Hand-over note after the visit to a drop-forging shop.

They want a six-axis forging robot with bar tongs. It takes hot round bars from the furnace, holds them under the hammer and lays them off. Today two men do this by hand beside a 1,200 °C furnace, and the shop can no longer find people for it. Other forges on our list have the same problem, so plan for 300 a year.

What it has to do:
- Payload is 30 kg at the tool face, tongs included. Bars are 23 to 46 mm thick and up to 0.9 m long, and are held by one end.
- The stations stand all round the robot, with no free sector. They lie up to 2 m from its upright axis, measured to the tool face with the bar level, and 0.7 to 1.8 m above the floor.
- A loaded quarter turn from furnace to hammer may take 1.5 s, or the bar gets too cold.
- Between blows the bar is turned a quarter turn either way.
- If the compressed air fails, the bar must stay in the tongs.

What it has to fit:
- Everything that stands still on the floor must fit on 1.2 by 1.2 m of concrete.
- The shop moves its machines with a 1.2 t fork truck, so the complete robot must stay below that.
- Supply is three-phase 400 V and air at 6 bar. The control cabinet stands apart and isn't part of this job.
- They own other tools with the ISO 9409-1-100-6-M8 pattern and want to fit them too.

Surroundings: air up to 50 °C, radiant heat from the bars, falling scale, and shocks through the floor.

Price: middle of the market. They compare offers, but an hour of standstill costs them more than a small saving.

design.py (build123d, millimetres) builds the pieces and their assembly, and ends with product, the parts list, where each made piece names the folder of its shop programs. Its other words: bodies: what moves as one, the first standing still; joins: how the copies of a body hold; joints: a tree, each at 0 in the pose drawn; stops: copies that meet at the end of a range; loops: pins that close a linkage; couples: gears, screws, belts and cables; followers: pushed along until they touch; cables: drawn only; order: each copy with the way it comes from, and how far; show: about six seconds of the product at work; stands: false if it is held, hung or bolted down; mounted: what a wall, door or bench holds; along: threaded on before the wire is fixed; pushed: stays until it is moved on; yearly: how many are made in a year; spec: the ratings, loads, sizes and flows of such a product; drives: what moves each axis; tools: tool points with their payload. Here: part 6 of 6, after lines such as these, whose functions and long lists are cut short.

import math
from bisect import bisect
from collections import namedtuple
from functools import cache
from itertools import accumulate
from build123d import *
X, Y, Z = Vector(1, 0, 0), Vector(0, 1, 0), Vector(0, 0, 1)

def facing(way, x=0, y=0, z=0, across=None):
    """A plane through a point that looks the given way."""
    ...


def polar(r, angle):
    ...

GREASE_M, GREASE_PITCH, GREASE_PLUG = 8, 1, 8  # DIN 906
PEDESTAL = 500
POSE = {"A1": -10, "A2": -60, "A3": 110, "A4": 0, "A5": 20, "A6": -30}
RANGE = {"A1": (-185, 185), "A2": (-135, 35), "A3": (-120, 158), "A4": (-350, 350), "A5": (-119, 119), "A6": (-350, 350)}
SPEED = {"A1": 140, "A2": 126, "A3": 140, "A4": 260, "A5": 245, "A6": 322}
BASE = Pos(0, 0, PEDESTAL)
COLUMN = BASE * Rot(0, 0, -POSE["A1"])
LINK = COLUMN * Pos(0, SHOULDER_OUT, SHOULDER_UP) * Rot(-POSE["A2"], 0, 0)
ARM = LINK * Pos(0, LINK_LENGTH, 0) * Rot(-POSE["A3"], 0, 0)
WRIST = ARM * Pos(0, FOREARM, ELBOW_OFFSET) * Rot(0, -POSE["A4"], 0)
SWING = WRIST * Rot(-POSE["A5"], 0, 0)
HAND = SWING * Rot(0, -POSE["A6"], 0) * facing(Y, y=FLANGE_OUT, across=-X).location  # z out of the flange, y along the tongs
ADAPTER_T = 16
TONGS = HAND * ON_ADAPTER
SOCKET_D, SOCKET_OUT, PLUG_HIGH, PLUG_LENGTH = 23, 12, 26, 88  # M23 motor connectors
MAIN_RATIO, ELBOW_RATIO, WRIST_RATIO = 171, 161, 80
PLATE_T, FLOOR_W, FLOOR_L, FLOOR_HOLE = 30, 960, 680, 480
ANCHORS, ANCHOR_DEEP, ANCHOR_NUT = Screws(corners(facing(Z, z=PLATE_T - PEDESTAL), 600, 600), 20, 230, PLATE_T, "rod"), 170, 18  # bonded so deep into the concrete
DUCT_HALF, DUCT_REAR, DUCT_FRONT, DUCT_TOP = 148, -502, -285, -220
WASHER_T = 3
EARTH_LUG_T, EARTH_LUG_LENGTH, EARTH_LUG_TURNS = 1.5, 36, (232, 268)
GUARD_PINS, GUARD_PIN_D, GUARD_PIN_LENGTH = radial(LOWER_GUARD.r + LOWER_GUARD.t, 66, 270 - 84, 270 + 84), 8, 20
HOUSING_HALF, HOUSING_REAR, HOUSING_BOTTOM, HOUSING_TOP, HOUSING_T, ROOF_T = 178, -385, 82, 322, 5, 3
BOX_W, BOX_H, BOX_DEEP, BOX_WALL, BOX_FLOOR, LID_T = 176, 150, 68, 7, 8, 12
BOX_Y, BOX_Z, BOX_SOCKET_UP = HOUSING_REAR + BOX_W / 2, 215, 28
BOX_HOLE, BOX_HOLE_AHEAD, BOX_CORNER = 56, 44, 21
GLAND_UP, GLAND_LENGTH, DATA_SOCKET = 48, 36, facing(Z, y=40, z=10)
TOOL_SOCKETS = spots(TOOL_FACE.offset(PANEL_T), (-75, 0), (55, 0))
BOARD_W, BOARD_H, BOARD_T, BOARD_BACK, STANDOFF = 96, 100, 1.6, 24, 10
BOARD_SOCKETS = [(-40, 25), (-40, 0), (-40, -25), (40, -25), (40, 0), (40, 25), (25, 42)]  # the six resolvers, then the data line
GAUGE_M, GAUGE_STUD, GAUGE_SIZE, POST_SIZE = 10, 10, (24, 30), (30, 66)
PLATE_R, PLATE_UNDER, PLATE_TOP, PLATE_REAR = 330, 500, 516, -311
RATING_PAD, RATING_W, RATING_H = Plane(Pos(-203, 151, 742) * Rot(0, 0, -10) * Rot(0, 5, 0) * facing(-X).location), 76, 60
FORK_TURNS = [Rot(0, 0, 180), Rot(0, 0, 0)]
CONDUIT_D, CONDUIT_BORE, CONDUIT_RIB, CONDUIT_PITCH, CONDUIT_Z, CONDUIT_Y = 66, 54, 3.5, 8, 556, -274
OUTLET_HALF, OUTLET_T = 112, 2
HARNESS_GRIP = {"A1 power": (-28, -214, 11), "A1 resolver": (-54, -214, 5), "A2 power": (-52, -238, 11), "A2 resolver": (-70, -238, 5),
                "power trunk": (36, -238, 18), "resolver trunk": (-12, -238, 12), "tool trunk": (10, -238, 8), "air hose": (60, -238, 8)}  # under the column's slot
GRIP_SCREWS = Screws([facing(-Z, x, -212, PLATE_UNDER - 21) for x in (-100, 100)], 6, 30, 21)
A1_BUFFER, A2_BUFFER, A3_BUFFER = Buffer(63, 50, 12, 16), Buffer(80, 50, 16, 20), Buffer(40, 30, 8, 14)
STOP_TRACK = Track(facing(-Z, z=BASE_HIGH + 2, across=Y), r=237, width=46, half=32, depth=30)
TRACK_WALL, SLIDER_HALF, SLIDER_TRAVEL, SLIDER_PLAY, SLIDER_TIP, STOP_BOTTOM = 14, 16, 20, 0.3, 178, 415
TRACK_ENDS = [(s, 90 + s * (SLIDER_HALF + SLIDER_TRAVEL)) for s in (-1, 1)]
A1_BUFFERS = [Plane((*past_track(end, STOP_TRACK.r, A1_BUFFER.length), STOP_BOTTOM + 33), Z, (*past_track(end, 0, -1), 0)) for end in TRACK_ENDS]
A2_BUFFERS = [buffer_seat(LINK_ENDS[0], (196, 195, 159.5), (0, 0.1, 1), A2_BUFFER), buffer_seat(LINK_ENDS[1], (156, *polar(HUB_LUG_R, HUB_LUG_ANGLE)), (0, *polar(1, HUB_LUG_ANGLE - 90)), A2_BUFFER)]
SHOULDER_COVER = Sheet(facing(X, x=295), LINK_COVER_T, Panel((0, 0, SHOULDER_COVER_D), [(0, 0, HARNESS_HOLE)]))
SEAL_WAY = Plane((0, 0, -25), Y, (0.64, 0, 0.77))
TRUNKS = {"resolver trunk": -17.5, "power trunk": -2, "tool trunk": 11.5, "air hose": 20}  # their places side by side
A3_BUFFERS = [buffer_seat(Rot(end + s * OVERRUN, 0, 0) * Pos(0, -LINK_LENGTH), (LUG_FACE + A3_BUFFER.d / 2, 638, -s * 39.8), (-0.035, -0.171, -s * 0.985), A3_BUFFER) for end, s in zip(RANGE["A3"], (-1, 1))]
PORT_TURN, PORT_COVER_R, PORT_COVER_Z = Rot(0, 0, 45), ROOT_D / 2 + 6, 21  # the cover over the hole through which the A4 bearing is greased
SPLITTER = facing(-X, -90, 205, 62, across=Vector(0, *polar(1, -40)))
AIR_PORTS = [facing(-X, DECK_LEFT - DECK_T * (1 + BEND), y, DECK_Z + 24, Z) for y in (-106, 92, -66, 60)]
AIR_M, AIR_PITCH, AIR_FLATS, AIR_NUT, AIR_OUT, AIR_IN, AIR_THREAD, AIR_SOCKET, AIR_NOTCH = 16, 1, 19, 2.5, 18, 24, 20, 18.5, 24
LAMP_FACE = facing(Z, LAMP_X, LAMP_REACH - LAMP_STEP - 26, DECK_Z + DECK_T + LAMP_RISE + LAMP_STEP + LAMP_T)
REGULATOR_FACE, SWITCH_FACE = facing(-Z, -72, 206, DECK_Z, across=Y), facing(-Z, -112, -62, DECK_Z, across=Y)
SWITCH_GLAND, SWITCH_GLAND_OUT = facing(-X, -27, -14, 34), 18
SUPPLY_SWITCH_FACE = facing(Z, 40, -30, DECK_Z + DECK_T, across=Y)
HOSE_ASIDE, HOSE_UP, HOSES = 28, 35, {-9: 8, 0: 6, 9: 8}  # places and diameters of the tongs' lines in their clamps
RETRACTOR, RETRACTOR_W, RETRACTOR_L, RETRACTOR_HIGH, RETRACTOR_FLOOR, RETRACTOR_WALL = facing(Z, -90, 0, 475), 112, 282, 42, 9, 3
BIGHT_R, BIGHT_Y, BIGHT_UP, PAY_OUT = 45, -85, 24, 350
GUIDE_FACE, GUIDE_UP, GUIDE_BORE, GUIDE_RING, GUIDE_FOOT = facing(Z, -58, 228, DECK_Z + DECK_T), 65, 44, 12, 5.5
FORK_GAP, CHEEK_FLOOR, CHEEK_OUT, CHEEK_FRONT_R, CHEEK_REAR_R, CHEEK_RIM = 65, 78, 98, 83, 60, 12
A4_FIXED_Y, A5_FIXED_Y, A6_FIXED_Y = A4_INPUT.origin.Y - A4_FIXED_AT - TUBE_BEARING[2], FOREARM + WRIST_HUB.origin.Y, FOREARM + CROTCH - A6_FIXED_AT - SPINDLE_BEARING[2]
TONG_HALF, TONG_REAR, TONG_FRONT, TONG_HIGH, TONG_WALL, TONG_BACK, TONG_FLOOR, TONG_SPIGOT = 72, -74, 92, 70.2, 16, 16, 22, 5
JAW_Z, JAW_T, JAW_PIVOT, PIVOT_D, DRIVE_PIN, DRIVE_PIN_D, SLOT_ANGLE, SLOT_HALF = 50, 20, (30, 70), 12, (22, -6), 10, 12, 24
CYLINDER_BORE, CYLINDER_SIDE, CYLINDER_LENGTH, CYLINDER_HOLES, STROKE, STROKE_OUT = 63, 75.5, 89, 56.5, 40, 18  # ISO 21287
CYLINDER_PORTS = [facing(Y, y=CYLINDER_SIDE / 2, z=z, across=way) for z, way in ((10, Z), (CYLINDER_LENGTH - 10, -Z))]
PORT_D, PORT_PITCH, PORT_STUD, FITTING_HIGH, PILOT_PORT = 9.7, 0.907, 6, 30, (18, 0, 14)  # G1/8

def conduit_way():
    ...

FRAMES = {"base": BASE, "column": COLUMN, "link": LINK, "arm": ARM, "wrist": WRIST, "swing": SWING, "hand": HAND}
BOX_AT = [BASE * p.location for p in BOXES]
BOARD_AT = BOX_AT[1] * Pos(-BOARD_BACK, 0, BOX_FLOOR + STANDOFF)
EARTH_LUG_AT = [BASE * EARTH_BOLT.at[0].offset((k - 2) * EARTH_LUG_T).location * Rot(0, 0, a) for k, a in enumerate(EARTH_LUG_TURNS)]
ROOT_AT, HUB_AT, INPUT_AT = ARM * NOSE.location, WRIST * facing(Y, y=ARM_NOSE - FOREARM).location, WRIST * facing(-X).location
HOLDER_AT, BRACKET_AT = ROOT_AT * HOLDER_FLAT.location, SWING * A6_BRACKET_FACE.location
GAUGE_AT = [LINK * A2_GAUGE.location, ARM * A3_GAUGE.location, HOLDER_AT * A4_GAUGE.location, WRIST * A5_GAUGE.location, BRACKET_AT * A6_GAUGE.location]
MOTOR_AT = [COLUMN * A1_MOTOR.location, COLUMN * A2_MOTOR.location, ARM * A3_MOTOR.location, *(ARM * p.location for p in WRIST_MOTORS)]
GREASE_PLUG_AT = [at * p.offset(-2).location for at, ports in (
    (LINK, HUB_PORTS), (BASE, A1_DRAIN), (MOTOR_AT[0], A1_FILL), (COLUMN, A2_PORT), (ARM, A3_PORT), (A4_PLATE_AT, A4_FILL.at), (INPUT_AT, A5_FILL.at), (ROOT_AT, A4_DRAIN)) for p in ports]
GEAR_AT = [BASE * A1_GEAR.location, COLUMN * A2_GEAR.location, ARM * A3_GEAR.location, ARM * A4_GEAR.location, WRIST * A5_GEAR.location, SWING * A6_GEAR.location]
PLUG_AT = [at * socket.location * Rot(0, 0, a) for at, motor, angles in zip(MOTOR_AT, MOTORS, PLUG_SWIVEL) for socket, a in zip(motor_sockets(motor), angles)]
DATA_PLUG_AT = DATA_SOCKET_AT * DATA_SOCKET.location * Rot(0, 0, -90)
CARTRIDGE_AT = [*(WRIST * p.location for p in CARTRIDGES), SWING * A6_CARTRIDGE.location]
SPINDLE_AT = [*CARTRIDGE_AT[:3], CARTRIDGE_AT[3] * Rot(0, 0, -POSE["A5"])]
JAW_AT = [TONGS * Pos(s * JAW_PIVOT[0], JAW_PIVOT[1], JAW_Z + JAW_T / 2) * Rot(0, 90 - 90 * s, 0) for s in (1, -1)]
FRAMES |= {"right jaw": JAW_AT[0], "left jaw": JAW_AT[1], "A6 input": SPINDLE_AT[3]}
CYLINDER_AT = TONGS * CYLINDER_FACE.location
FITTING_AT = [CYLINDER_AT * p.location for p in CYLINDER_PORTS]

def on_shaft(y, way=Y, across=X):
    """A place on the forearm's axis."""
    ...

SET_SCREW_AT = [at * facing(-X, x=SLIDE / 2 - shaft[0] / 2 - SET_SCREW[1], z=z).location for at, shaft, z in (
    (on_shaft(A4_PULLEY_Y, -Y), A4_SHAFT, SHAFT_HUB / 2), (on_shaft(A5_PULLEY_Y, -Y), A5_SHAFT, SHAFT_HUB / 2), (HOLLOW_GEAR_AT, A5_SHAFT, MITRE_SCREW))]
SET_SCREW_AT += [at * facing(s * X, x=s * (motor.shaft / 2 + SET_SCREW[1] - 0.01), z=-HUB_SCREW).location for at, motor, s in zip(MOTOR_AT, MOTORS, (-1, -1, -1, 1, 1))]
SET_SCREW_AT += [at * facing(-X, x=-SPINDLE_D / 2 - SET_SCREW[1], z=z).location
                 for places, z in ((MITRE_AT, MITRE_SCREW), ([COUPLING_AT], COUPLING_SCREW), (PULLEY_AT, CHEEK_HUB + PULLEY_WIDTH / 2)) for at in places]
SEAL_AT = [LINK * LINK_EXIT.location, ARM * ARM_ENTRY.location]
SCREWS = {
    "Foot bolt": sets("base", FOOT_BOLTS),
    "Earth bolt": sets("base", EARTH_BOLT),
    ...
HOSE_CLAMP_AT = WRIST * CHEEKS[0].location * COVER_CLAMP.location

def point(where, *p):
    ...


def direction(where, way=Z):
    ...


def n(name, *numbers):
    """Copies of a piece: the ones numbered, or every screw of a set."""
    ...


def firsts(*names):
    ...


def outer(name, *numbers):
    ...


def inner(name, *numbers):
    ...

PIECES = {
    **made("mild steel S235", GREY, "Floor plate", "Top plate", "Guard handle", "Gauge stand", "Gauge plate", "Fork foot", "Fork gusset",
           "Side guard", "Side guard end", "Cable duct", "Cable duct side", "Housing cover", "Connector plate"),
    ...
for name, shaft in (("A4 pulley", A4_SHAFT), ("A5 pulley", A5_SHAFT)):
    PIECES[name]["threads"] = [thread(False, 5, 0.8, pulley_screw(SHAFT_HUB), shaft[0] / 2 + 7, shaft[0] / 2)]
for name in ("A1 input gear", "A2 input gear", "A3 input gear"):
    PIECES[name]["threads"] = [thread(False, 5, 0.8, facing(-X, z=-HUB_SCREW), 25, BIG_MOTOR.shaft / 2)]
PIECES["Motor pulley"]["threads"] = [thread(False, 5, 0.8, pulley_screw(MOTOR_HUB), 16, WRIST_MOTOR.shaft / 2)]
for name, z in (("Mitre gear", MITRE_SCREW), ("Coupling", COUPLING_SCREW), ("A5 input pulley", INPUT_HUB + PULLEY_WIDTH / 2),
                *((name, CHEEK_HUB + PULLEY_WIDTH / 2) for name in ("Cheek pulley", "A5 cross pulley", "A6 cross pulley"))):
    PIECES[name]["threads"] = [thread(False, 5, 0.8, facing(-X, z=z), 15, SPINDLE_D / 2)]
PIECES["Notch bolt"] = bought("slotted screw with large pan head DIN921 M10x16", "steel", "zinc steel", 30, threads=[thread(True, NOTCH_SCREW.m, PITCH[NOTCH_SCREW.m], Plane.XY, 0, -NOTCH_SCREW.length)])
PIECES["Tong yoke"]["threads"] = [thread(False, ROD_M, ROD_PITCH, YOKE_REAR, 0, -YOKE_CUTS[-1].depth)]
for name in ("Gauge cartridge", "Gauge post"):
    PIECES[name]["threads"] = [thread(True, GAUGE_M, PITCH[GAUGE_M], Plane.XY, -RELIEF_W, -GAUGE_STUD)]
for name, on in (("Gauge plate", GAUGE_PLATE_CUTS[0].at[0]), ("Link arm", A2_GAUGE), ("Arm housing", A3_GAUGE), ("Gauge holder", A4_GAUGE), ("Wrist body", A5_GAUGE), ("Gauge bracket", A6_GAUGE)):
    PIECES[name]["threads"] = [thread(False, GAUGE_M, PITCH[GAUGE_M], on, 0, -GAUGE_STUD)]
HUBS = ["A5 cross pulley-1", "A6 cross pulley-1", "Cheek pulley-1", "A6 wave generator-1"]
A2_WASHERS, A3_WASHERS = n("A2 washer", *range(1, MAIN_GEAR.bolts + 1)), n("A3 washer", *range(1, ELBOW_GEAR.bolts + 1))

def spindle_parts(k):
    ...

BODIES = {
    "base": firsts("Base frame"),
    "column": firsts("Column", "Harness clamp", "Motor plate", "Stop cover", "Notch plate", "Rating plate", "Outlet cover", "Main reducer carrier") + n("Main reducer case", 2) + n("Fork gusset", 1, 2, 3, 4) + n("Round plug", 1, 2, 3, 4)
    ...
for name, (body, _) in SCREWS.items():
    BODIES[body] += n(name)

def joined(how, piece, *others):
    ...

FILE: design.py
JOINS = [
    # MAG fillet welds
    *joined("weld", "Floor plate-1", "Pedestal tube-1", *n("Cable duct side", 1, 2)), *joined("weld", "Top plate-1", "Pedestal tube-1", "Side guard-1"),
    *joined("weld", "Side guard-1", "Side guard end-1", "Guard handle-1"), *joined("weld", "Cable duct-1", *n("Cable duct side", 1, 2)),
    *joined("weld", "Connector housing-1", "Lower guard-1", "Housing roof-1"), *joined("weld", "Gauge stand-1", "Housing roof-1", "Gauge plate-1"),
    *(join for k in (1, 2) for name in ("Fork foot", "Fork pocket") for join in joined("weld", f"{name}-{k}", *n("Fork gusset", 2 * k - 1, 2 * k))),
    # Bearing rings, seals and pins. Every hub has a key, which carries its torque, and a screw or circlip, which holds it on.
    # The faces of motors, reducers, cartridges and covers get liquid gasket
    *joined("press", "Top plate-1", "Foot pin-1", "Flattened foot pin-1"), *joined("press", "Base frame-1", *n("Guard pin", 1, 2)),
    *joined("press", "Tong adapter-1", "Flange pin-1"), *joined("press", "Tong body-1", *n("Jaw pivot", 1, 2)), *joined("press", "Tong yoke-1", *n("Drive pin", 1, 2)),
    *joined("press", "A4 shaft-1", "A4 pulley-1", "A4 wave generator-1", "A4 bore seal-1", *n("Low key", 1, 2), *inner("Outer shaft", 1, 2)),
    *joined("press", "A5 shaft-1", "A5 pulley-1", "Needle bearing-1", "Inner shaft seal-1", *n("Low key", 3, 4), *inner("Middle shaft", 1)),
    *joined("press", "A6 shaft-1", "Coupling-1", *n("Key", 9, 10), *inner("Inner shaft", 1)),
    *joined("press", "A4 input plate-1", "Outer shaft seal-1", *outer("Outer shaft", 2)), *joined("press", "A6 bearing carrier-1", "Sealing cap-1", *outer("Spindle", 10)),
    *joined("press", "A5 wave generator-1", "Key-11", *inner("Pilot", 1)), *joined("press", "Input plate-1", "A5 input seal-1", *outer("Spindle", 9)),
    *joined("press", "Bearing cover-1", "A4 seal-1"), *joined("press", "Hub disc-1", "Middle shaft seal-1"), *joined("press", "Wrist body-1", "A6 bearing carrier-1", "Seal sleeve-1", *outer("Middle shaft", 2)),
    *joined("press", "Swing housing-1", "A5 seal-1", *outer("A5", 1)),
    *(join for k in (1, 2, 3, 4) for join in joined("press", *spindle_parts(k)) + joined("press", f"Gear cartridge-{k}", f"Spindle seal-{k}", *outer("Spindle", 2 * k - 1, 2 * k))),
    *joined("press", "Link arm-1", "Harness seal-1"), *joined("press", "Arm housing-1", "Harness seal-2"),
    *joined("press", "Tool flange-1", "Flange cap-1"),
    *joined("press", "Junction box-1", "Power grommet-1"), *joined("press", "Junction box-2", "Signal grommet-1"),
    *([f"Conduit-{k}", f"Conduit clamp-{k}", "clamp"] for k in (1, 2)),
    *joined("snap", "A4 shaft-1", *n("Outer shaft circlip", 1, 2)), *joined("snap", "A5 shaft-1", *n("Middle shaft circlip", 1, 2)), *joined("snap", "A6 shaft-1", *n("Inner shaft circlip", 1, 2, 3)),
    *joined("snap", "A4 input plate-1", "Plate circlip-1"), *joined("snap", "A6 bearing carrier-1", "Carrier circlip-1"), *joined("snap", "Input plate-1", "Carrier circlip-2"),
]


def hinge(name, on, moves, where, way=Z):
    limits = {"range": [v - POSE[name] for v in RANGE[name]]} if name in RANGE else {}
    return {"name": name, "type": "hinge", "on": on, "moves": moves, "at": point(where), "axis": direction(where, way), **limits}


def spinning(body, on, where):
    return hinge(body, on, body, where)


JOINTS = [
    hinge("A1", "base", "column", GEAR_AT[0] * Pos(0, 0, 55), -Z), hinge("A2", "column", "link", GEAR_AT[1] * Pos(0, 0, 55), -Z), hinge("A3", "link", "arm", GEAR_AT[2] * Pos(0, 0, 45), -Z),
    hinge("A4", "arm", "wrist", GEAR_AT[3] * Pos(0, 0, 35), -Z), hinge("A5", "wrist", "swing", WRIST, -X), hinge("A6", "swing", "hand", GEAR_AT[5] * Pos(0, 0, 35), -Z),
    *(spinning(f"A{k} rotor", on, at) for k, (on, at) in enumerate(zip(("column", "column", "arm", "arm", "arm"), MOTOR_AT), 1)),
    spinning("outer shaft", "arm", on_shaft(A4_FIXED_Y, -Y)), spinning("middle shaft", "wrist", on_shaft(A5_FIXED_Y, -Y)), spinning("inner shaft", "wrist", on_shaft(A6_FIXED_Y, -Y)),
    spinning("A5 input", "wrist", WRIST * facing(-X, x=-CHEEK_FLOOR).location),
    *(spinning(body, on, at * Pos(0, 0, FORK_GAP)) for body, on, at in zip(("A5 cross shaft", "A6 cross shaft", "A6 centre shaft", "A6 input"), ("wrist", "wrist", "swing", "swing"), CARTRIDGE_AT)),
    {"name": "grip", "type": "slide", "on": "hand", "moves": "yoke", "at": point(CYLINDER_AT), "axis": direction(HAND, Y), "range": [-STROKE_OUT, STROKE - STROKE_OUT]},
    spinning("right jaw", "hand", JAW_AT[0]), spinning("left jaw", "hand", JAW_AT[1]),
    {**spinning("trailing stop", "column", COLUMN * Pos(STOP_TRACK.on.origin)), "range": [-SLIDER_TRAVEL, SLIDER_TRAVEL]},
]
COUPLES = [
    *({"follows": follows, "drive": drive, "ratio": ratio, "between": [fast, slow], "unit": True} for follows, drive, ratio, fast, slow in (
        ("A1 rotor", "A1", 1 - MAIN_RATIO, "A1 input gear-1", "Main reducer carrier-1"), ("A2 rotor", "A2", MAIN_RATIO, "A2 input gear-1", "Main reducer carrier-2"),
        ("A3 rotor", "A3", -ELBOW_RATIO, "A3 input gear-1", "A3 reducer carrier-1"), ("outer shaft", "A4", -WRIST_RATIO, "A4 wave generator-1", "Wrist reducer output-1"),
        ("A5 input", "A5", -WRIST_RATIO, "A5 wave generator-1", "Wrist reducer output-2"), ("A6 input", "A6", WRIST_RATIO, "A6 wave generator-1", "Wrist reducer output-3"))),
    {"follows": "A4 rotor", "drive": "outer shaft", "between": ["Motor pulley-1", "A4 pulley-1"], "belt": "A4 belt-1"},
    {"follows": "A5 cross shaft", "drive": "A5 input", "between": ["A5 cross pulley-1", "A5 input pulley-1"], "belt": "Left cheek belt-1"},
    {"follows": "middle shaft", "drive": "A5 cross shaft", "ratio": -1, "between": ["Hollow mitre gear-1", "Mitre gear-1"]},
    {"follows": "A5 rotor", "drive": "middle shaft", "between": ["Motor pulley-2", "A5 pulley-1"], "belt": "A5 belt-1"},
    {"follows": "A6 centre shaft", "drive": "A6 input", "ratio": -1, "between": ["Mitre gear-3", "Mitre gear-4"]},
    {"follows": "A6 cross shaft", "drive": "A6 centre shaft", "between": ["A6 cross pulley-1", "Cheek pulley-1"], "belt": "Right cheek belt-1"},
    {"follows": "inner shaft", "drive": "A6 cross shaft", "ratio": -1, "between": ["Mitre gear-5", "Mitre gear-2"]},
]


def put(copies, where=None, way=Z, travel=100):
    copies = [copies] if isinstance(copies, str) else copies
    return {"put": copies, **({"from": direction(where, way), "travel": travel} if where else {})}


def put_round(copies, where, *moves):
    """A step whose way in has corners; the moves lead from the place outward."""
    return {"put": [copies], "path": [[v * Vector(m).length for v in direction(where, m)] for m in moves]}


def drive_in(*names, past=2):
    """Steps that drive the screws of these sets, one for each direction."""
    steps = {}
    for name in names:
        s = SCREWS[name][1]
        for copy, p in zip(n(name), s.at):
            steps.setdefault((name, *(round(v, 3) for v in p.z_dir)), put([], p.location, Z, s.length + past))["put"].append(copy)
    return list(steps.values())


def group(name, *steps):
    return {"group": name, "steps": list(steps)}


def bearing(name, k):
    return outer(name, k) + inner(name, k)


def plugs(*numbers):
    return [put(f"Round plug-{k}", [*PLUG_AT, DATA_PLUG_AT][k - 1], Z, SOCKET_OUT + 1) for k in numbers]


def set_screws(*numbers):
    return [put(f"Set screw-{k}", SET_SCREW_AT[k - 1], Z, 30) for k in numbers]


def grease_plugs(*numbers):
    return [put(f"Grease plug-{k}", GREASE_PLUG_AT[k - 1], Z, GREASE_PLUG + 6) for k in numbers]


def buffers(name, where, seats, size):
    return [put(f"{name}-{k}", where * p.location, Z, size.stud + 4) for k, p in enumerate(seats, 1)]


def motor_steps(axis, name, k, hub, plugged=()):
    at = MOTOR_AT[axis - 1]
    return [group(f"A{axis} motor", put(n(f"{name} stator", k) + n(f"{name} rotor", k)), put(hub, at, -Z, 70), *set_screws(axis + 3), *plugs(*plugged)),
            put(f"@A{axis} motor", at, Z, 450)]


def cartridge_steps(k):
    at = SPINDLE_AT[k - 1]
    return [group(f"cartridge {k}", put(f"Gear cartridge-{k}"), put(f"Spindle seal-{k}", at, Z, 20), put(bearing("Spindle", 2 * k - 1), at, -Z, 20), put(bearing("Spindle", 2 * k), at, Z, 20),
                  put(f"Gear spindle-{k}", at), put(n("Key", 2 * k - 1, 2 * k), at, X, 60), put(f"Mitre gear-{k}", at, -Z, 40), *set_screws(8 + k)), put(f"@cartridge {k}", at)]


def wrist_reducer(k):
    return n("Wrist reducer case", k) + n("Wrist reducer output", k) + firsts(f"A{k + 3} wave generator")


ORDER = [
    put("Floor plate-1"), put("Pedestal tube-1", BASE), put("Top plate-1", BASE), put(n("Cable duct side", 1, 2), BASE, -Y), put("Cable duct-1", BASE, -Y, 250),
    put("Side guard-1", BASE), put("Side guard end-1", BASE, -Y), put("Guard handle-1", BASE),
    put(n("Anchor bolt", 1, 2, 3, 4), BASE, Z, ANCHOR_DEEP + PLATE_T + 2), put(n("Anchor washer", 1, 2, 3, 4), BASE, Z, 40), put(n("Anchor nut", 1, 2, 3, 4), BASE, Z, 40),
    # base
    put(firsts("Foot pin", "Flattened foot pin"), BASE), put("Base frame-1", BASE), put(n("Foot washer", *range(1, 7)), BASE), *drive_in("Foot bolt"),
    put("Earth lug-1", BASE), put("Earth lug-2", BASE), *drive_in("Earth bolt"),
    put(firsts("Main reducer case", "Main reducer carrier"), BASE), *drive_in("A1 case screw"), *grease_plugs(5),
    group("lower guard", put("Lower guard-1"), put("Connector housing-1", BASE, -Y), put("Housing roof-1", BASE, -Y), put("Gauge stand-1", BASE), put("Gauge plate-1", BASE)),
    put("@lower guard", BASE, -Y, 300), put("Front guard-1", BASE, Y, 300), *drive_in("Lower guard screw", "Bonding screw"),
    *(put(f"Guard pin-{k}", BASE * p.location, Z, 30) for k, p in enumerate(GUARD_PINS, 1)),
    *(put(f"Junction box-{k}", at) for k, at in enumerate(BOX_AT, 1)), *drive_in("Box screw"), put("Power grommet-1", BOX_AT[0]), put("Signal grommet-1", BOX_AT[1]),
    put(n("Standoff", 1, 2, 3, 4), BOARD_AT), put("Resolver board-1", BOARD_AT), *drive_in("Board screw"),
    put(firsts("Housing cover", "Connector plate"), BASE, -Y), *drive_in("Panel screw"),
    put(firsts("Power socket", "Data socket") + n("Tool socket", 1, 2), BASE, -Y), *drive_in("Socket screw"),
    *(put(f"{name}-{k}", at) for k, at in enumerate(BOX_AT, 1) for name in ("Lid seal", "Box lid")), *drive_in("Lid screw"),
    # column
    group("column", put("Column-1"), put("Harness clamp-1", COLUMN, -Z), *buffers("A1 buffer", COLUMN, A1_BUFFERS, A1_BUFFER),
          put("Trailing stop-1", COLUMN, -Z), put("Stop cover-1", COLUMN, -Z), *drive_in("Grip screw", "Stop cover screw")),
    put("@column", COLUMN, Z, 250), *drive_in("A1 output screw"), put("Motor plate-1", COLUMN, Z, 450), *grease_plugs(6, 7),
    {**put("Upper guard-2", COLUMN, Y, 300), "turn": {"at": point(COLUMN), "axis": direction(COLUMN), "angle": -90}}, put("Upper guard-1", COLUMN, X, 300),
    *drive_in("Upper guard screw"), put("Gauge post-1", BASE, Z, GAUGE_STUD + 2),
    put(n("Main reducer case", 2) + n("Main reducer carrier", 2), COLUMN, X, 400), *drive_in("A2 case screw"), *buffers("A2 buffer", COLUMN, A2_BUFFERS, A2_BUFFER),
    *motor_steps(1, "Main motor", 1, "A1 input gear-1"), *motor_steps(2, "Main motor", 2, "A2 input gear-1"), *drive_in("A1 motor screw", "Main motor screw"),
    # link arm and arm
    group("link arm", put("Link arm-1"), put("Gauge cartridge-1", LINK, -X)), put("@link arm", LINK, X, 300), put(A2_WASHERS, LINK, X, 200), *drive_in("A2 output screw"),
    group("arm", put("Arm housing-1"), put(firsts("A3 reducer case", "A3 reducer carrier"), ARM, X), *drive_in("A3 case screw"), *buffers("Stop buffer", ARM, A3_BUFFERS, A3_BUFFER),
          put(["Gauge cartridge-2", *n("Port plug", 1, 3, 5)], ARM, -X), put(n("Port plug", 2, 4, 6), ARM, X)),
    put("@arm", ARM, -X), put(A3_WASHERS, LINK, X, 140), *drive_in("A3 output screw"), *grease_plugs(1, 2, 3, 4, 8), *motor_steps(3, "A3 motor", 1, "A3 input gear-1"), *drive_in("A3 motor screw"),
    # The A4 drive is built on the bench, from its belt wheel to the wrist root, and slid into the forearm from the front
    group("A4 drive", put("A4 shaft-1"), put("A4 bore seal-1", ARM, Y), put("Outer shaft circlip-1", ARM, Y), put(bearing("Outer shaft", 2), ARM, Y),
          group("A4 input plate", put("A4 input plate-1"), put("Outer shaft seal-1", ARM, Y), *grease_plugs(9)), put("@A4 input plate", ARM, -Y, 480), put("Plate circlip-1", ARM, Y),
          put_round("Low key-2", ARM, (3, 0, 0), (0, 40, 0)), put("A4 wave generator-1", ARM, Y), put("Outer shaft circlip-2", ARM, Y),
          put(bearing("Outer shaft", 1), ARM, -Y), put("Low key-1", ARM, X), put("A4 pulley-1", ARM, -Y), *set_screws(1),
          put(firsts("Wrist reducer case", "Wrist reducer output"), ARM, Y), put("Wrist root-1", ARM, Y), *drive_in("A4 case screw")),
    put("@A4 drive", ARM, Y, 500), put("Fitted shim-1", ARM, Y),
    group("hub disc", put("Hub disc-1"), put("Middle shaft seal-1", ARM, Y)), put("@hub disc", ARM, Y), put(bearing("A4", 1), ARM, Y),
    group("bearing cover", put("Bearing cover-1"), put("A4 seal-1", ARM, Y)), put("@bearing cover", ARM, Y), *drive_in("Root screw"),
    # middle shaft, wrist body and inner shaft; a thin sleeve covers keyseats and grooves while they pass the seals
    group("middle shaft", put("A5 shaft-1"), put("Inner shaft seal-1", ARM, Y), put("Needle bearing-1", ARM, Y), put("Low key-3", ARM, X), put("A5 pulley-1", ARM, -Y), *set_screws(2),
          put("Rear spacer-1", ARM, Y, 760), put(bearing("Middle shaft", 1), ARM, Y, 640)),
    put("@middle shaft", ARM, -Y, 790), put("Middle shaft circlip-1", ARM, Y),
    group("wrist body", put("Wrist body-1"), put("Seal sleeve-1", WRIST, -Y), put(bearing("Middle shaft", 2), WRIST, -Y)), put("@wrist body", WRIST, Y),
    put("A5 bearing carrier-1", WRIST, Y, 450), *drive_in("A4 output screw"),

    put("Gauge holder-1", HOLDER_AT), put("Port cover-1", ROOT_AT * PORT_TURN, Y), *drive_in("Holder screw", "Port cover screw"), put("Gauge cartridge-3", GAUGE_AT[2]), *grease_plugs(11),
    put("Front spacer-1", ARM, Y, 450), put(bearing("Middle shaft", 3), ARM, Y, 450),
    put_round("Low key-4", WRIST, (6, 0, 0), (0, 88, 0), (120, 0, 0)), put("Hollow mitre gear-1", ARM, Y, 450), put("Middle shaft circlip-2", ARM, Y, 450), *set_screws(3),
    group("inner shaft", put("A6 shaft-1"), put("Key-9", ARM, X), put("Coupling-1", ARM, -Y), *set_screws(14), put(bearing("Inner shaft", 1), ARM, Y, 840)), put("@inner shaft", ARM, -Y, 890),
    put("Inner shaft circlip-1", ARM, Y, 350), put("Gear shim-1", ARM, Y, 350), put_round("Key-10", WRIST, (6, 0, 0), (0, 20, 0), (120, 0, 0)), put("Mitre gear-5", ARM, Y, 350), *set_screws(13),
    put("Inner shaft circlip-2", ARM, Y, 350), group("A6 bearing carrier", put("A6 bearing carrier-1"), put(bearing("Spindle", 10), WRIST, Y), put("Carrier circlip-1", WRIST, Y)),
    put("@A6 bearing carrier", WRIST, Y, 280), put("Inner shaft circlip-3", ARM, Y, 350), put("Sealing cap-1", WRIST, Y, 230),
    put("A5 buffer-1", WRIST, Y, 250), *drive_in("A5 buffer screw"),
    # belts and rear motors
    {"put": firsts("A4 belt", "A5 belt"), "in_place": "threaded"},  # the endless belts are folded in through the motors' seats and laid over the wheels
    *motor_steps(4, "Wrist motor", 1, "Motor pulley-1", (7, 8)), *motor_steps(5, "Wrist motor", 2, "Motor pulley-2"),
    put(n("Wrist motor stator", 3) + n("Wrist motor rotor", 3), ARM, -Y, 250), *drive_in("Wrist motor screw", past=190), put("Belt cover-1", ARM, X), *drive_in("Belt cover screw"),
    # swing housing, cartridges and flange
    group("swing housing", put("Swing housing-1"), put("Pressure ring-1", SWING, X, 110), put(bearing("A5", 1), SWING, X), put("A5 seal-1", SWING, X)), put("@swing housing", WRIST, Y, 180),
    group("A5 reducer", put(wrist_reducer(2)), put(bearing("Pilot", 1), WRIST, X)), put("@A5 reducer", WRIST, -X),
    group("input plate", put("Input plate-1"), put(bearing("Spindle", 9), WRIST, X), put("Carrier circlip-2", WRIST, X), put("A5 input seal-1", WRIST, X), *grease_plugs(10)),
    put("@input plate", WRIST, -X), *drive_in("A5 case screw", "A5 output screw"),
    put_round("Key-11", WRIST, (0, 6, 0), (-40, 0, 0)),
    *(step for k in (1, 2, 3, 4) for step in cartridge_steps(k)), *drive_in("Cartridge screw", "Nose cartridge screw"),
    put([HUBS[0], "A5 input pulley-1"], WRIST, -X), put(HUBS[1:3], WRIST, X), *set_screws(15, 16, 17, 18),
    {"put": firsts("Left cheek belt", "Right cheek belt"), "in_place": "threaded"},  # each is hooked over its flanged wheel and slid onto the plain one
    put("Tension roller-1", WRIST, -X), put("Tension roller-2", WRIST, X), *drive_in("Roller screw"),
    *(put(f"{name}-{k}", WRIST, way) for k, way in ((1, -X), (2, X)) for name in ("Cover seal", "Wrist cover")), *drive_in("Cheek screw"), put(n("Oil plug", 1, 2), WRIST, -Z),
    put(wrist_reducer(3), SWING, Y), put("Gauge bracket-1", SWING, Y), *drive_in("A6 case screw", "Bracket screw", "Wave generator screw"), put(n("Gauge cartridge", 4, 5), SWING, X), put("Oil plug-3", SWING),
    put("Tool flange-1", HAND), *drive_in("A6 output screw"), put("Flange cap-1", HAND),
    # harness and covers
    put("Notch plate-1", COLUMN, Z, 30), *drive_in("Notch bolt"), put_round("Conduit-1", COLUMN, (0, 0, 6), (-300, 0, 0)), put("Conduit-2", COLUMN, X, 300),
    {"put": n("Conduit clamp", 1, 2), "in_place": "opened"}, *drive_in("Clamp screw"),
    put("Outlet cover-1", COLUMN), put("Rating plate-1", COLUMN * RATING_PAD.location), *drive_in("Outlet screw", "Rating plate screw"),
    put(firsts("Shoulder cover", "Elbow cover"), LINK, X), *drive_in("Link cover screw"), put(["Grommet-1", *n("Harness seal", 1, 2)], LINK, X, 55),
    put("Seal keeper-1", ARM, X, 40), *drive_in("Keeper screw"),
    put(firsts("Harness splitter", "Purge elbow"), ARM, -X), *drive_in("Splitter screw"),
    *plugs(*range(1, 7), *range(9, 14)), put(firsts("Power plug") + n("Tool plug", 1, 2), BASE, -Y),
    *(step for k, turn in enumerate(FORK_TURNS, 1) for step in (
        group(f"fork pocket {k}", put(f"Fork foot-{k}"), put(n("Fork gusset", 2 * k - 1, 2 * k), COLUMN * turn, X), put(f"Fork pocket-{k}", COLUMN * turn, X)),
        put(f"@fork pocket {k}", COLUMN * turn, X))), *drive_in("Fork bolt"),
    # valve deck, shield and tongs
    group("deck", put("Valve deck-1"), put(firsts("Tong valve", "Supply pressure switch", "Lamp bracket", "Hose guide"), ARM), put(firsts("Purge regulator", "Pressure switch"), ARM, -Z),
          *drive_in("Valve screw", "Lamp screw", "Deck hose screw", past=140), put(firsts("Lamp base", "Lamp lens"), ARM), put("Lamp nut-1", ARM, -Z),
          put(n("Air fitting", 1, 2, 3, 4), ARM, -X), put(n("Air fitting nut", 1, 2, 3, 4), ARM, X, AIR_IN),
          put(n("Retractor pillar", 1, 2, 3), ARM), put("Hose retractor-1", ARM), *drive_in("Retractor screw")),
    put("Deck pillar-1", ARM), put("@deck", ARM, Z, 160), *drive_in("Deck screw", "Pillar screw"), put("Heat shield-1", ARM, Z, 220), *drive_in("Shield screw"),
    put("Hose clamp-1", WRIST, -X), *drive_in("Wrist hose screw"),
    group("adapter", put("Tong adapter-1"), put("Flange pin-1", HAND)), put("@adapter", HAND), *drive_in("Tool screw"),
    group("tongs", put("Tong body-1"), put(n("Jaw pivot", 1, 2), HAND),
          group("yoke", put("Tong yoke-1"), put(n("Drive pin", 1, 2), HAND)), put("@yoke", HAND), put(n("Drive roller", 1, 2), HAND),
          group("cylinder", put(firsts("Tong cylinder", "Tong cylinder rod")), put("Rod nut-1", HAND, Y), put(firsts("Check valve", "Pilot tee"), HAND, X)),
          put("@cylinder", HAND, -Y), *drive_in("Cylinder screw"),
          *(step for k, side in ((1, "Right"), (2, "Left")) for step in (
              group(f"jaw {k}", put(f"Tong jaw-{k}"), put(f"Jaw vee-{k}", JAW_AT[k - 1], -X), *drive_in(f"{side} vee screw")), put(f"@jaw {k}", HAND))),
          put("Tong cover-1", HAND), *drive_in("Tong cover screw")),
    put("@tongs", HAND), *drive_in("Tong mounting screw"),
]


def via(body, *points, aside=(0, 0, 0)):
    """Points of a cable's way, in a link's frame."""
    return [(body, (FRAMES[body] * Pos(Vector(p) + aside)).position, None) for p in points]


def held(body, p, way, aside=(0, 0, 0)):
    """A point at which a gland, clamp or hole gives the cable its direction."""
    return [(body, via(body, p, aside=aside)[0][1], Vector(direction(FRAMES[body], way)))]


def into_plug(k):
    at = [*PLUG_AT, DATA_PLUG_AT][k - 1]
    return [("column" if k < 5 else "arm" if k < 13 else "base", Vector(point(at, PLUG_LENGTH, 0, PLUG_HIGH)), Vector(direction(at, -X)))]


def cable(d, finish, *runs):
    stations, through = [s for run in runs for s in run], []
    for k, (body, p, way) in enumerate(stations):
        legs = [b[1] - a[1] for a, b in zip(stations[max(k - 1, 0):k + 1], stations[max(k, 1):k + 2])]
        way = way or sum((leg / leg.length**2 for leg in legs), Vector()).normalized()
        through.append([body, [round(v, 1) for v in p], [round(v, 3) for v in way]])
    return {"d": d, "finish": finish, "through": through}


def a1_loop(side, r, z, name):
    """The rolling loop between base and guard that takes up the turn of A1, and its end in the clamp under the column."""
    at, (x, y, _) = lambda angle, high: (*polar(r, 270 + side * angle), high), HARNESS_GRIP[name]
    return (via("base", (-20 * side, -(r + 262) / 2, z), at(40, z - 25), at(75, z - 70), at(110, z - 70), at(135, z + 45))
            + via("column", at(110, z + 150), at(75, z + 160), at(40, z + 170)) + held("column", (x, y, PLATE_UNDER - GRIP_SCREWS.grip), Z) + held("column", (x, y, PLATE_UNDER), Z))


def in_conduit(side, up):
    way = conduit_way()
    return held("column", (side * OUTLET_HALF, CONDUIT_Y, CONDUIT_Z + up), side * X) + [
        station for k in range(1, 7) for p, t in [(way @ (k / 6), way % (k / 6))] for station in held("column", (-side * p.X, p.Y, CONDUIT_Z + up), (-side * t.X, t.Y, 0))]


def to_conduit(name, side, up):
    """From the clamp under the column up, over and through a conduit."""
    (x, y, _), r = HARNESS_GRIP[name], CONDUIT_Z + up - PLATE_UNDER
    return held("column", (x + side * 0.25 * r, y - 0.15 * r, PLATE_UNDER + 0.71 * r), (side * 0.6, -0.36, 0.71)) + in_conduit(side, up)


def shoulder_loop(up):
    return via("column", (248, 330, 556), (310, 382, 580), (400, 372, 700), aside=(0, 0, up)) + [
        station for out in (12, -2) for station in held("link", (SHOULDER_COVER.on.origin.X + out, 0, up), -X)]


def elbow_loop(up, clear=55):
    """The hanging loop between the two seals; "clear" is how far outside them it ends."""
    ends = [(body, Vector(point(at * SEAL_WAY.location, up, 0, clear)), Vector(direction(at * SEAL_WAY.location, way))) for body, at, way in zip(("link", "arm"), SEAL_AT, (Z, -Z))]
    return [ends[0], *via("link", (358, 590, -130), (335, 575, -280), (245, 690, -385), aside=(0, 0.7 * up, 0.7 * up)), ends[1]]


def trunk(name):
    """From the right conduit through the link arm and across the arm to the splitter."""
    up = TRUNKS[name]
    return (to_conduit(name, 1, up) + shoulder_loop(up) + via("link", (205, 110, 8), (200, 330, 30), aside=(0, 0, up)) + held("link", (200, 540, 66), Y, (-0.77 * up, 0, 0.64 * up))
            + elbow_loop(up, -24)[:1] + elbow_loop(up) + elbow_loop(up, -24)[-1:] + held("arm", SPLITTER.origin, -X, (0, 0, 0.85 * up)))


def in_box(side, u, v, z):
    """A place in the left (-1) or right (1) junction box: forward, up, and out from its back."""
    return side * (HOUSING_HALF + z), BOX_Y + u, BOX_Z + v


def from_power_socket(v, r, name):
    return (held("base", in_box(-1, -BOX_W / 2 - 1, 0.7 * v, BOX_SOCKET_UP + 6 * (v == 0)), Y) + held("base", in_box(-1, -10, v, 57), Y)
            + held("base", in_box(-1, BOX_HOLE_AHEAD, v, 2), X) + a1_loop(1, r, BOX_Z + v, name))


def on_board(k, way):
    u, v = BOARD_SOCKETS[k - 1]
    return held("base", in_box(1, u - BOARD_BACK, v, BOX_FLOOR + STANDOFF + BOARD_T + 4), way)


def from_board(k, to):
    """From a socket of the resolver board over the board's edge toward the grommet in the box's back."""
    u, v = BOARD_SOCKETS[k - 1]
    span = BOX_HOLE_AHEAD + BOARD_BACK - u
    return on_board(k, X) + via("base", in_box(1, BOX_HOLE_AHEAD - span / 2, (v + to) / 2, 24 + min(math.hypot(span, v - to) / 2, 36))) + held("base", in_box(1, BOX_HOLE_AHEAD, to, 24), -X)


def from_right_box(k, to, r, name):
    return from_board(k, to) + held("base", in_box(1, BOX_HOLE_AHEAD, to, 0), -X) + a1_loop(-1, r, BOX_Z + to, name)


def from_earth_lug(k):
    return [("base", Vector(point(EARTH_LUG_AT[k], EARTH_LUG_LENGTH, 0, 4.2)), Vector(direction(EARTH_LUG_AT[k], X)))]


def up_to_deck(x, y=0):
    """From the top of the splitter toward the window in the valve deck."""
    return held("arm", (-116, 220, 80), (0, 0.64, 0.77), (x, 0.77 * y, -0.64 * y)) + via("arm", (-128, 215, 170), (-122, 95, 290), aside=(x, y, 0))


def from_splitter(k):
    """Under the A3 motor to the tie behind it."""
    aside = (-9 * (k % 4), -7 * (k // 4), -7 * (k // 4))
    return held("arm", (-102, 190, 44), (0, -0.64, -0.77), (aside[0], -aside[1], aside[2])) + via("arm", (-150, 105, -98), (-195, 0, -132), (-152, -104, -92), (-108, -138, 0), aside=aside)


def into_switch(face):
    gland = Plane(face.location * SWITCH_GLAND.offset(SWITCH_GLAND_OUT).location)
    return held("arm", gland.origin, -gland.z_dir)


def tie(body, centre, way, r):
    """A cable tie round leads that run this way."""
    on = Plane(centre, z_dir=way)
    return cable(3, "#c9c3b0 rubber", *(held(body, on.from_local_coords(polar(r, a)), on.from_local_coords(polar(1, a + 90)) - on.origin) for a in range(0, 361, 60)))


def down_the_duct(x):
    return via("base", (x, -345, DUCT_TOP)) + held("base", (x, -400, 20 - PEDESTAL), -Z)


def in_union(k, outside):
    """Out of the outer or the inner socket of a bulkhead union."""
    port = AIR_PORTS[k]
    mouth, way = (port.offset(AIR_OUT), port.z_dir) if outside else (port.offset(-AIR_IN), -port.z_dir)
    return held("arm", mouth.origin - way * AIR_SOCKET, way) + held("arm", mouth.origin, way)


def ahead_from_union(k, up):
    """Out of a union's inner socket, and round toward the wrist."""
    return in_union(k, False) + held("arm", AIR_PORTS[k].offset(-AIR_IN).origin, Y, (30, 34, up))


def backward(run):
    return [(body, p, -way) for body, p, way in run[::-1]]


def through_the_retractor(up):
    """Up from the deck into the retraction unit, round its slider, and out through the guide ring."""
    front = RETRACTOR_L / 2
    stations = [(-22, front + 8, -60 - up, Y), (-34, front + 50 + up, -18, Z), (-BIGHT_R, front, BIGHT_UP + up, -Y), (-BIGHT_R, BIGHT_Y, BIGHT_UP + up, -Y),
                (0, BIGHT_Y - BIGHT_R, BIGHT_UP + up, X), (BIGHT_R, BIGHT_Y, BIGHT_UP + up, Y), (BIGHT_R, front, BIGHT_UP + up, Y)]
    return [s for *p, way in stations for s in held("arm", RETRACTOR.origin, way, tuple(p))] + held("arm", GUIDE_FACE.offset(GUIDE_UP + up).origin, (0, 0.8, -0.6))


def along_the_wrist(x):
    """From under the shield to the clamp on the wrist's left cheek."""
    clamp = [("wrist", Vector(point(HOSE_CLAMP_AT, HOSE_ASIDE, 0, HOSE_UP - x)), Vector(direction(WRIST, Y)))]
    return via("arm", (-62, 335, 370), (-92, 440, 268), aside=(x, 0, 0)) + via("wrist", (-154 + x, -240, 46)) + clamp


def on_fitting(at, p, way):
    return [("hand", Vector(point(at, *p)), Vector(direction(at, way)))]


def wrist_loop(x):
    """The free loop that lets A5 and A6 turn."""
    return via("wrist", (-170, 40, 125), (-203, 115, 232), (-205, 188, 254), (-204, 222, 200), (-198, 216, 135), aside=(x, 0, 0))


FIRE_SLEEVE = via("wrist", (-160, -20, 30), (-152, 90, -20), (-140, 200, -90))
POWER, SIGNAL, HOSE, RUBBER = "#6b4632 rubber", "#6a6a62 rubber", "#2b2b2b rubber", "black rubber"
CABLES = [
    # from the cabinet, up the duct: motor power, tool signals and air, data, and an earth lead; then the earth lead from the base to an anchor of the pedestal
    cable(28, RUBBER, held("base", (-HOUSING_HALF - BOX_SOCKET_UP, -462, 119), -Z), via("base", (-155, -430, -60)), down_the_duct(-70)),
    cable(20, POWER, held("base", (-75, -464, 76), -Z), via("base", (-50, -415, -80)), down_the_duct(-15)),
    cable(20, RUBBER, held("base", (55, -464, 76), -Z), via("base", (50, -415, -80)), down_the_duct(35)),
    cable(14, SIGNAL, held("base", (80, -400, 20 - PEDESTAL), Z), via("base", (88, -345, DUCT_TOP), (200, -412, 0)), into_plug(13)),
    cable(8, SIGNAL, from_earth_lug(1), via("base", (-236, -316, 32), (-276, -336, -35), (-235, -326, -108), (-70, -315, -175)), held("base", (-40, -330, -260), -Z), down_the_duct(-40)[1:]),
    cable(8, SIGNAL, from_earth_lug(0), via("base", (-276, -302, 20), (-304, -300, -180), (-366, -305, -340)), held("base", ANCHORS.at[0].offset(WASHER_T).origin, (0.5, 0, -1), (-19, 0, 2))),
    # data socket to the resolver board
    cable(5, SIGNAL, held("base", in_box(1, -BOX_W / 2 - 1, DATA_SOCKET.origin.Y, BOX_SOCKET_UP + 10), Y), via("base", in_box(1, -30, 41, 50)), on_board(7, -X)),
    # A1
    cable(11, POWER, from_power_socket(17, 210, "A1 power"), via("column", (-42, -180, 580), (-62, -142, 622), (-72, -127, 660)), into_plug(1)),
    cable(5, SIGNAL, from_right_box(1, 17, 207, "A1 resolver"), via("column", (-56, -208, 535), (-60, -172, 588), (-68, -136, 628), (-88, -124, 700)), into_plug(2)),
    # A2
    cable(11, POWER, from_power_socket(-17, 224, "A2 power"), to_conduit("A2 power", -1, 8), via("column", (-200, 282, 630), (-212, 196, 740), (-212, 200, 870)), into_plug(3)),
    cable(5, POWER, from_right_box(2, -17, 214, "A2 resolver"), to_conduit("A2 resolver", -1, -8), via("column", (-208, 282, 615), (-226, 192, 740), (-228, 196, 870)), into_plug(4)),
    # trunks to the splitter on the arm: power, resolvers, tool signals (12 cores), and the air hose
    cable(18, POWER, from_power_socket(0, 244, "power trunk"), trunk("power trunk")),
    *(cable(5, SIGNAL, from_board(k, 0)) for k in (3, 4, 5, 6)),
    cable(12, SIGNAL, from_right_box(3, 0, 226, "resolver trunk")[2:], trunk("resolver trunk")),
    cable(8, SIGNAL, held("base", TOOL_SOCKETS[1].origin, Y), via("base", (62, -315, 160)), a1_loop(-1, 239, BOX_Z - 35, "tool trunk"), trunk("tool trunk")),
    cable(8, HOSE, held("base", TOOL_SOCKETS[0].origin, Y), via("base", (-70, -315, 158)), a1_loop(1, 232, BOX_Z - 42, "air hose"), trunk("air hose")),
    # A3 to A6
    cable(11, SIGNAL, from_splitter(3)[:3], via("arm", (-165, -105, -88), (-112, -150, -15), (-150, -200, 30)), into_plug(5)),
    cable(6, SIGNAL, from_splitter(7)[:2], via("arm", (-215, 70, -160), (-248, 15, -178)), into_plug(6)),
    *(cable(d, SIGNAL, from_splitter(k), via("arm", *points), into_plug(plug)) for plug, d, k, points in (
        (7, 8, 0, [(-108, -150, 130), (-85, -135, 225), (-42, -130, 236)]), (8, 6, 1, [(-118, -160, 140), (-100, -130, 235), (-25, -122, 240)]),
        (9, 8, 2, [(-108, -165, 45), (-88, -215, 28)]), (10, 6, 4, [(-98, -172, 25), (-86, -220, -6)]),
        (11, 8, 5, [(-102, -165, 110), (-87, -215, 158)]), (12, 6, 6, [(-108, -172, 85), (-88, -220, 127)]))),
    # splitter to the valve deck, lamp, pressure switch and purge air
    cable(8, HOSE, up_to_deck(0), via("arm", (-112, 74, 384), (-88, 98, 425)), held("arm", (-46, 112, 418), X)),
    *(cable(4, SIGNAL, up_to_deck(8, s * 3), via("arm", (-96, 48 + s * 3, 384), (-88, 78 + s * 8, 445)), held("arm", (-34, 150 + s * 30, 456), X)) for s in (-1, 1)),
    cable(4, "#c9c3b0 rubber", up_to_deck(14), via("arm", (-78, -20, 368), (-84, -190, 360), (-80, -295, 335), (-88, -345, 355)), held("arm", LAMP_FACE.offset(-14).origin, Z)),
    cable(5, SIGNAL, from_splitter(8), via("arm", (-95, -205, 200), (-85, -225, 310), (-112, -165, 346)), into_switch(SWITCH_FACE)),
    cable(6, HOSE, up_to_deck(0, 14)[:1], via("arm", (-118, 280, 200), (-84, 272, 312)), held("arm", (-72, 228, 335), -Y)),
    cable(4, HOSE, held("arm", (-84, 184, 352), -Y), held("arm", (-102, -35, 345), -Y)),
    # the supply's pressure switch: its lead, and its line from the valve's inlet
    cable(4, SIGNAL, up_to_deck(2, -8), via("arm", (-108, 42, 384), (-80, 30, 432), (-15, -50, 440), (20, -115, 428)), into_switch(SUPPLY_SWITCH_FACE)),
    cable(4, HOSE, held("arm", (6, 110, 412), X), held("arm", (48, -3, 412), -Y)),
    # the valve's two outlets to the shield's left side, where two hose bows let the tongs be unplugged
    *(cable(8, HOSE, held("arm", (x, 95, 410), -Y), backward(in_union(k, False))) for k, x in ((0, -10), (2, -30))),
    *(cable(8, HOSE, in_union(k, True), via("arm", *bow), backward(in_union(k + 1, True)))
      for k, bow in ((0, [(-224, -76, 412), (-244, -7, 412), (-228, 62, 406)]), (2, [(-214, -46, 390), (-228, -3, 384), (-214, 40, 390)]))),
    cable(6, "#b89a62 rubber", held("arm", (-89, -16, 301), (0, 0.82, -0.57)), via("arm", (-94, 80, 286)), held("arm", (-72, 184, 335), Y)),
    # Air and sensor lines to the tongs. They run outside the wrist. The retraction unit serves 120 degrees either way of A4, and the free loop all of A5 and 120 degrees either way of A6.
    # The ranges of these two are the robot's own; while these lines are on, the controller's software limits are set to their slack.
    *(cable(8, HOSE, ahead_from_union(k, max(x, 0)), through_the_retractor(-x), along_the_wrist(x), wrist_loop(x),
            via("hand", (239 + x, 64, 30), (205 + x, 0, 88), (140, TONG_REAR - port.origin.Z + 20, 66)), on_fitting(at, (0, 0, FITTING_HIGH), -Z))
      for k, x, port, at in zip((3, 1), (9, -9), CYLINDER_PORTS, FITTING_AT)),
    cable(4, HOSE, on_fitting(FITTING_AT[0], PILOT_PORT, X), on_fitting(FITTING_AT[1], PILOT_PORT, -X)),
    cable(6, HOSE, up_to_deck(4, 8), via("arm", (-98, 88, 384)), through_the_retractor(0), along_the_wrist(0), FIRE_SLEEVE, via("hand", (130, -100, 110), (182, -118, 100), (160, -120, 54)),
          held("hand", (CYLINDER_SIDE / 2, -116, ADAPTER_T + 45), -X)),
    tie("column", (-217, 190, 847), (0, 0.25, 1), 12), tie("arm", (-113, -147, 15), (0.3, -0.3, 1), 24),
    cable(36, RUBBER, held("base", (-HOUSING_HALF - BOX_SOCKET_UP, -462, 119), -Z), held("base", (-189, -452, 25), (0.3, 0.19, -0.93))),
    cable(52, RUBBER, in_conduit(1, 0)[-1:], shoulder_loop(0)),
    cable(52, RUBBER, elbow_loop(0)),
    cable(48, RUBBER, along_the_wrist(0)[:3]),
    cable(66, "#c8c6bc rubber", along_the_wrist(0)[2:], via("wrist", (-154, -50, 38))),
    cable(34, "#45423c rubber", wrist_loop(0)),
    cable(44, "#6b3c2c rubber", FIRE_SLEEVE),
]


product = {
    "name": "Six-axis forging robot, 30 kg, with pedestal and bar tongs",
    "yearly": 300,
    "pieces": PIECES,
    "bodies": BODIES,
    "joins": JOINS,
    "joints": JOINTS,
    "couples": COUPLES,
    "followers": [{"joint": "trailing stop", "between": ["Trailing stop-1", "Base frame-1"], "pushed": True}],
    "stops": [{"joint": "trailing stop", "at": s * SLIDER_TRAVEL, "between": ["Trailing stop-1", f"A1 buffer-{k}"]} for k, (s, _) in enumerate(TRACK_ENDS, 1)],
    "loops": [{"between": [jaw, "yoke"], "type": "slot", "at": point(TONGS, s * DRIVE_PIN[0], DRIVE_PIN[1], JAW_Z + JAW_T / 2), "axis": direction(HAND),
               "along": direction(HAND, polar(1, 90 + s * SLOT_ANGLE))} for jaw, s in (("right jaw", 1), ("left jaw", -1))],
    # Rated torque is the motor's times the ratio at 85% efficiency (70% through the wrist), or the reducer's own rating where that is lower.
    # The A6 motor turns with A4 as well as with A5
    # The controller keeps every axis in its range. Just past it, A1, A2, A3 and A5 meet their buffers, which are renewed after a crash.
    "drives": [
        *({"joint": axis, "by": n(f"{motor} stator", k) + n(f"{motor} rotor", k), "rated": rated, "peak": peak, "speed": SPEED[axis], "brake": True, **coupled}
          for axis, motor, k, rated, peak, coupled in (
              ("A1", "Main motor", 1, 2890, 7000, {}), ("A2", "Main motor", 2, 2900, 7000, {}), ("A3", "A3 motor", 1, 1070, 2690, {}),
              ("A4", "Wrist motor", 1, 150, 390, {}), ("A5", "Wrist motor", 2, 150, 390, {"with": "A4"}), ("A6", "Wrist motor", 3, 130, 340, {"with": "A5"}))),
        {"joint": "grip", "by": firsts("Tong cylinder", "Tong cylinder rod"), "rated": 1680, "peak": 1870, "speed": 100},
    ],
    "tools": [{"on": "Tool flange-1", "at": point(HAND), "payload_kg": 30}],
    # Supply, all from the controller's cabinet, where the six drives stand, each rail has its fuse, and the two-channel stop circuit cuts drives and brakes:
    #   3 x 400 V from the drives, 30 A peak for A1 to A3 and 8 A for A4 to A6, with 24 V 4 A for the six brakes and the earth core: power plug, left box,
    #     then the A1 lead, the A2 lead, and the power trunk to the splitter on the arm with its leads to A3 to A6.
    #   24 V 0.5 A and the serial line: data plug, right box, resolver board. Its six inputs read resolvers and winding sensors
    #     by the A1 lead, the A2 lead, and the resolver trunk to the splitter with its leads to A3 to A6.
    #   24 V 2 A: right tool plug, tool trunk, splitter; from there to the valve's two coils, lamp, both pressure switches and the jaw sensors.
    #   Air at 6 bar: left tool plug, air hose, splitter; from there to the valve and the purge regulator. Under 5 bar the supply's pressure switch stops the robot.
    # Every cable holds both leads of what it feeds. Earth cores reach each motor's case, and two 16 mm2 leads bond the base to cabinet and pedestal.
    "cables": CABLES,
    "order": ORDER,
    "show": [
        {"move": {"A2": 14, "A3": -10, "A5": -74, "A6": -60, "grip": -STROKE_OUT}, "seconds": 1},
        {"move": {"grip": STROKE - STROKE_OUT}, "seconds": 0.4},
        {"move": {"A2": -14, "A3": -12, "A5": -44}, "seconds": 0.9},
        {"move": {"A1": 75, "A2": 8, "A3": -28, "A4": 45, "A5": -30, "A6": 20}, "seconds": 1.4},
        {"move": {"A4": -40, "A6": -90}, "seconds": 0.9},
        {"move": {"grip": -STROKE_OUT}, "seconds": 0.4},
        {"move": {"A1": 0, "A2": 0, "A3": 0, "A4": 0, "A5": 0, "A6": 0, "grip": 0}, "seconds": 1.4},
    ],
    "stands": False,
    "mounted": ["Floor plate-1", *n("Anchor bolt", 1, 2, 3, 4)],
    # 665 kg for the robot, and an estimate of 345 kg for pedestal, guards, fork pockets, valve deck and tongs
    "spec": {"grams": 1010000, "volts": 400, "mates": [["Tool flange-1", "PCD 100"]],
             "loads": [{"on": "Tool flange-1", "newtons": 300, "way": [0, 0, -1], "at": point(HAND)}]},
}
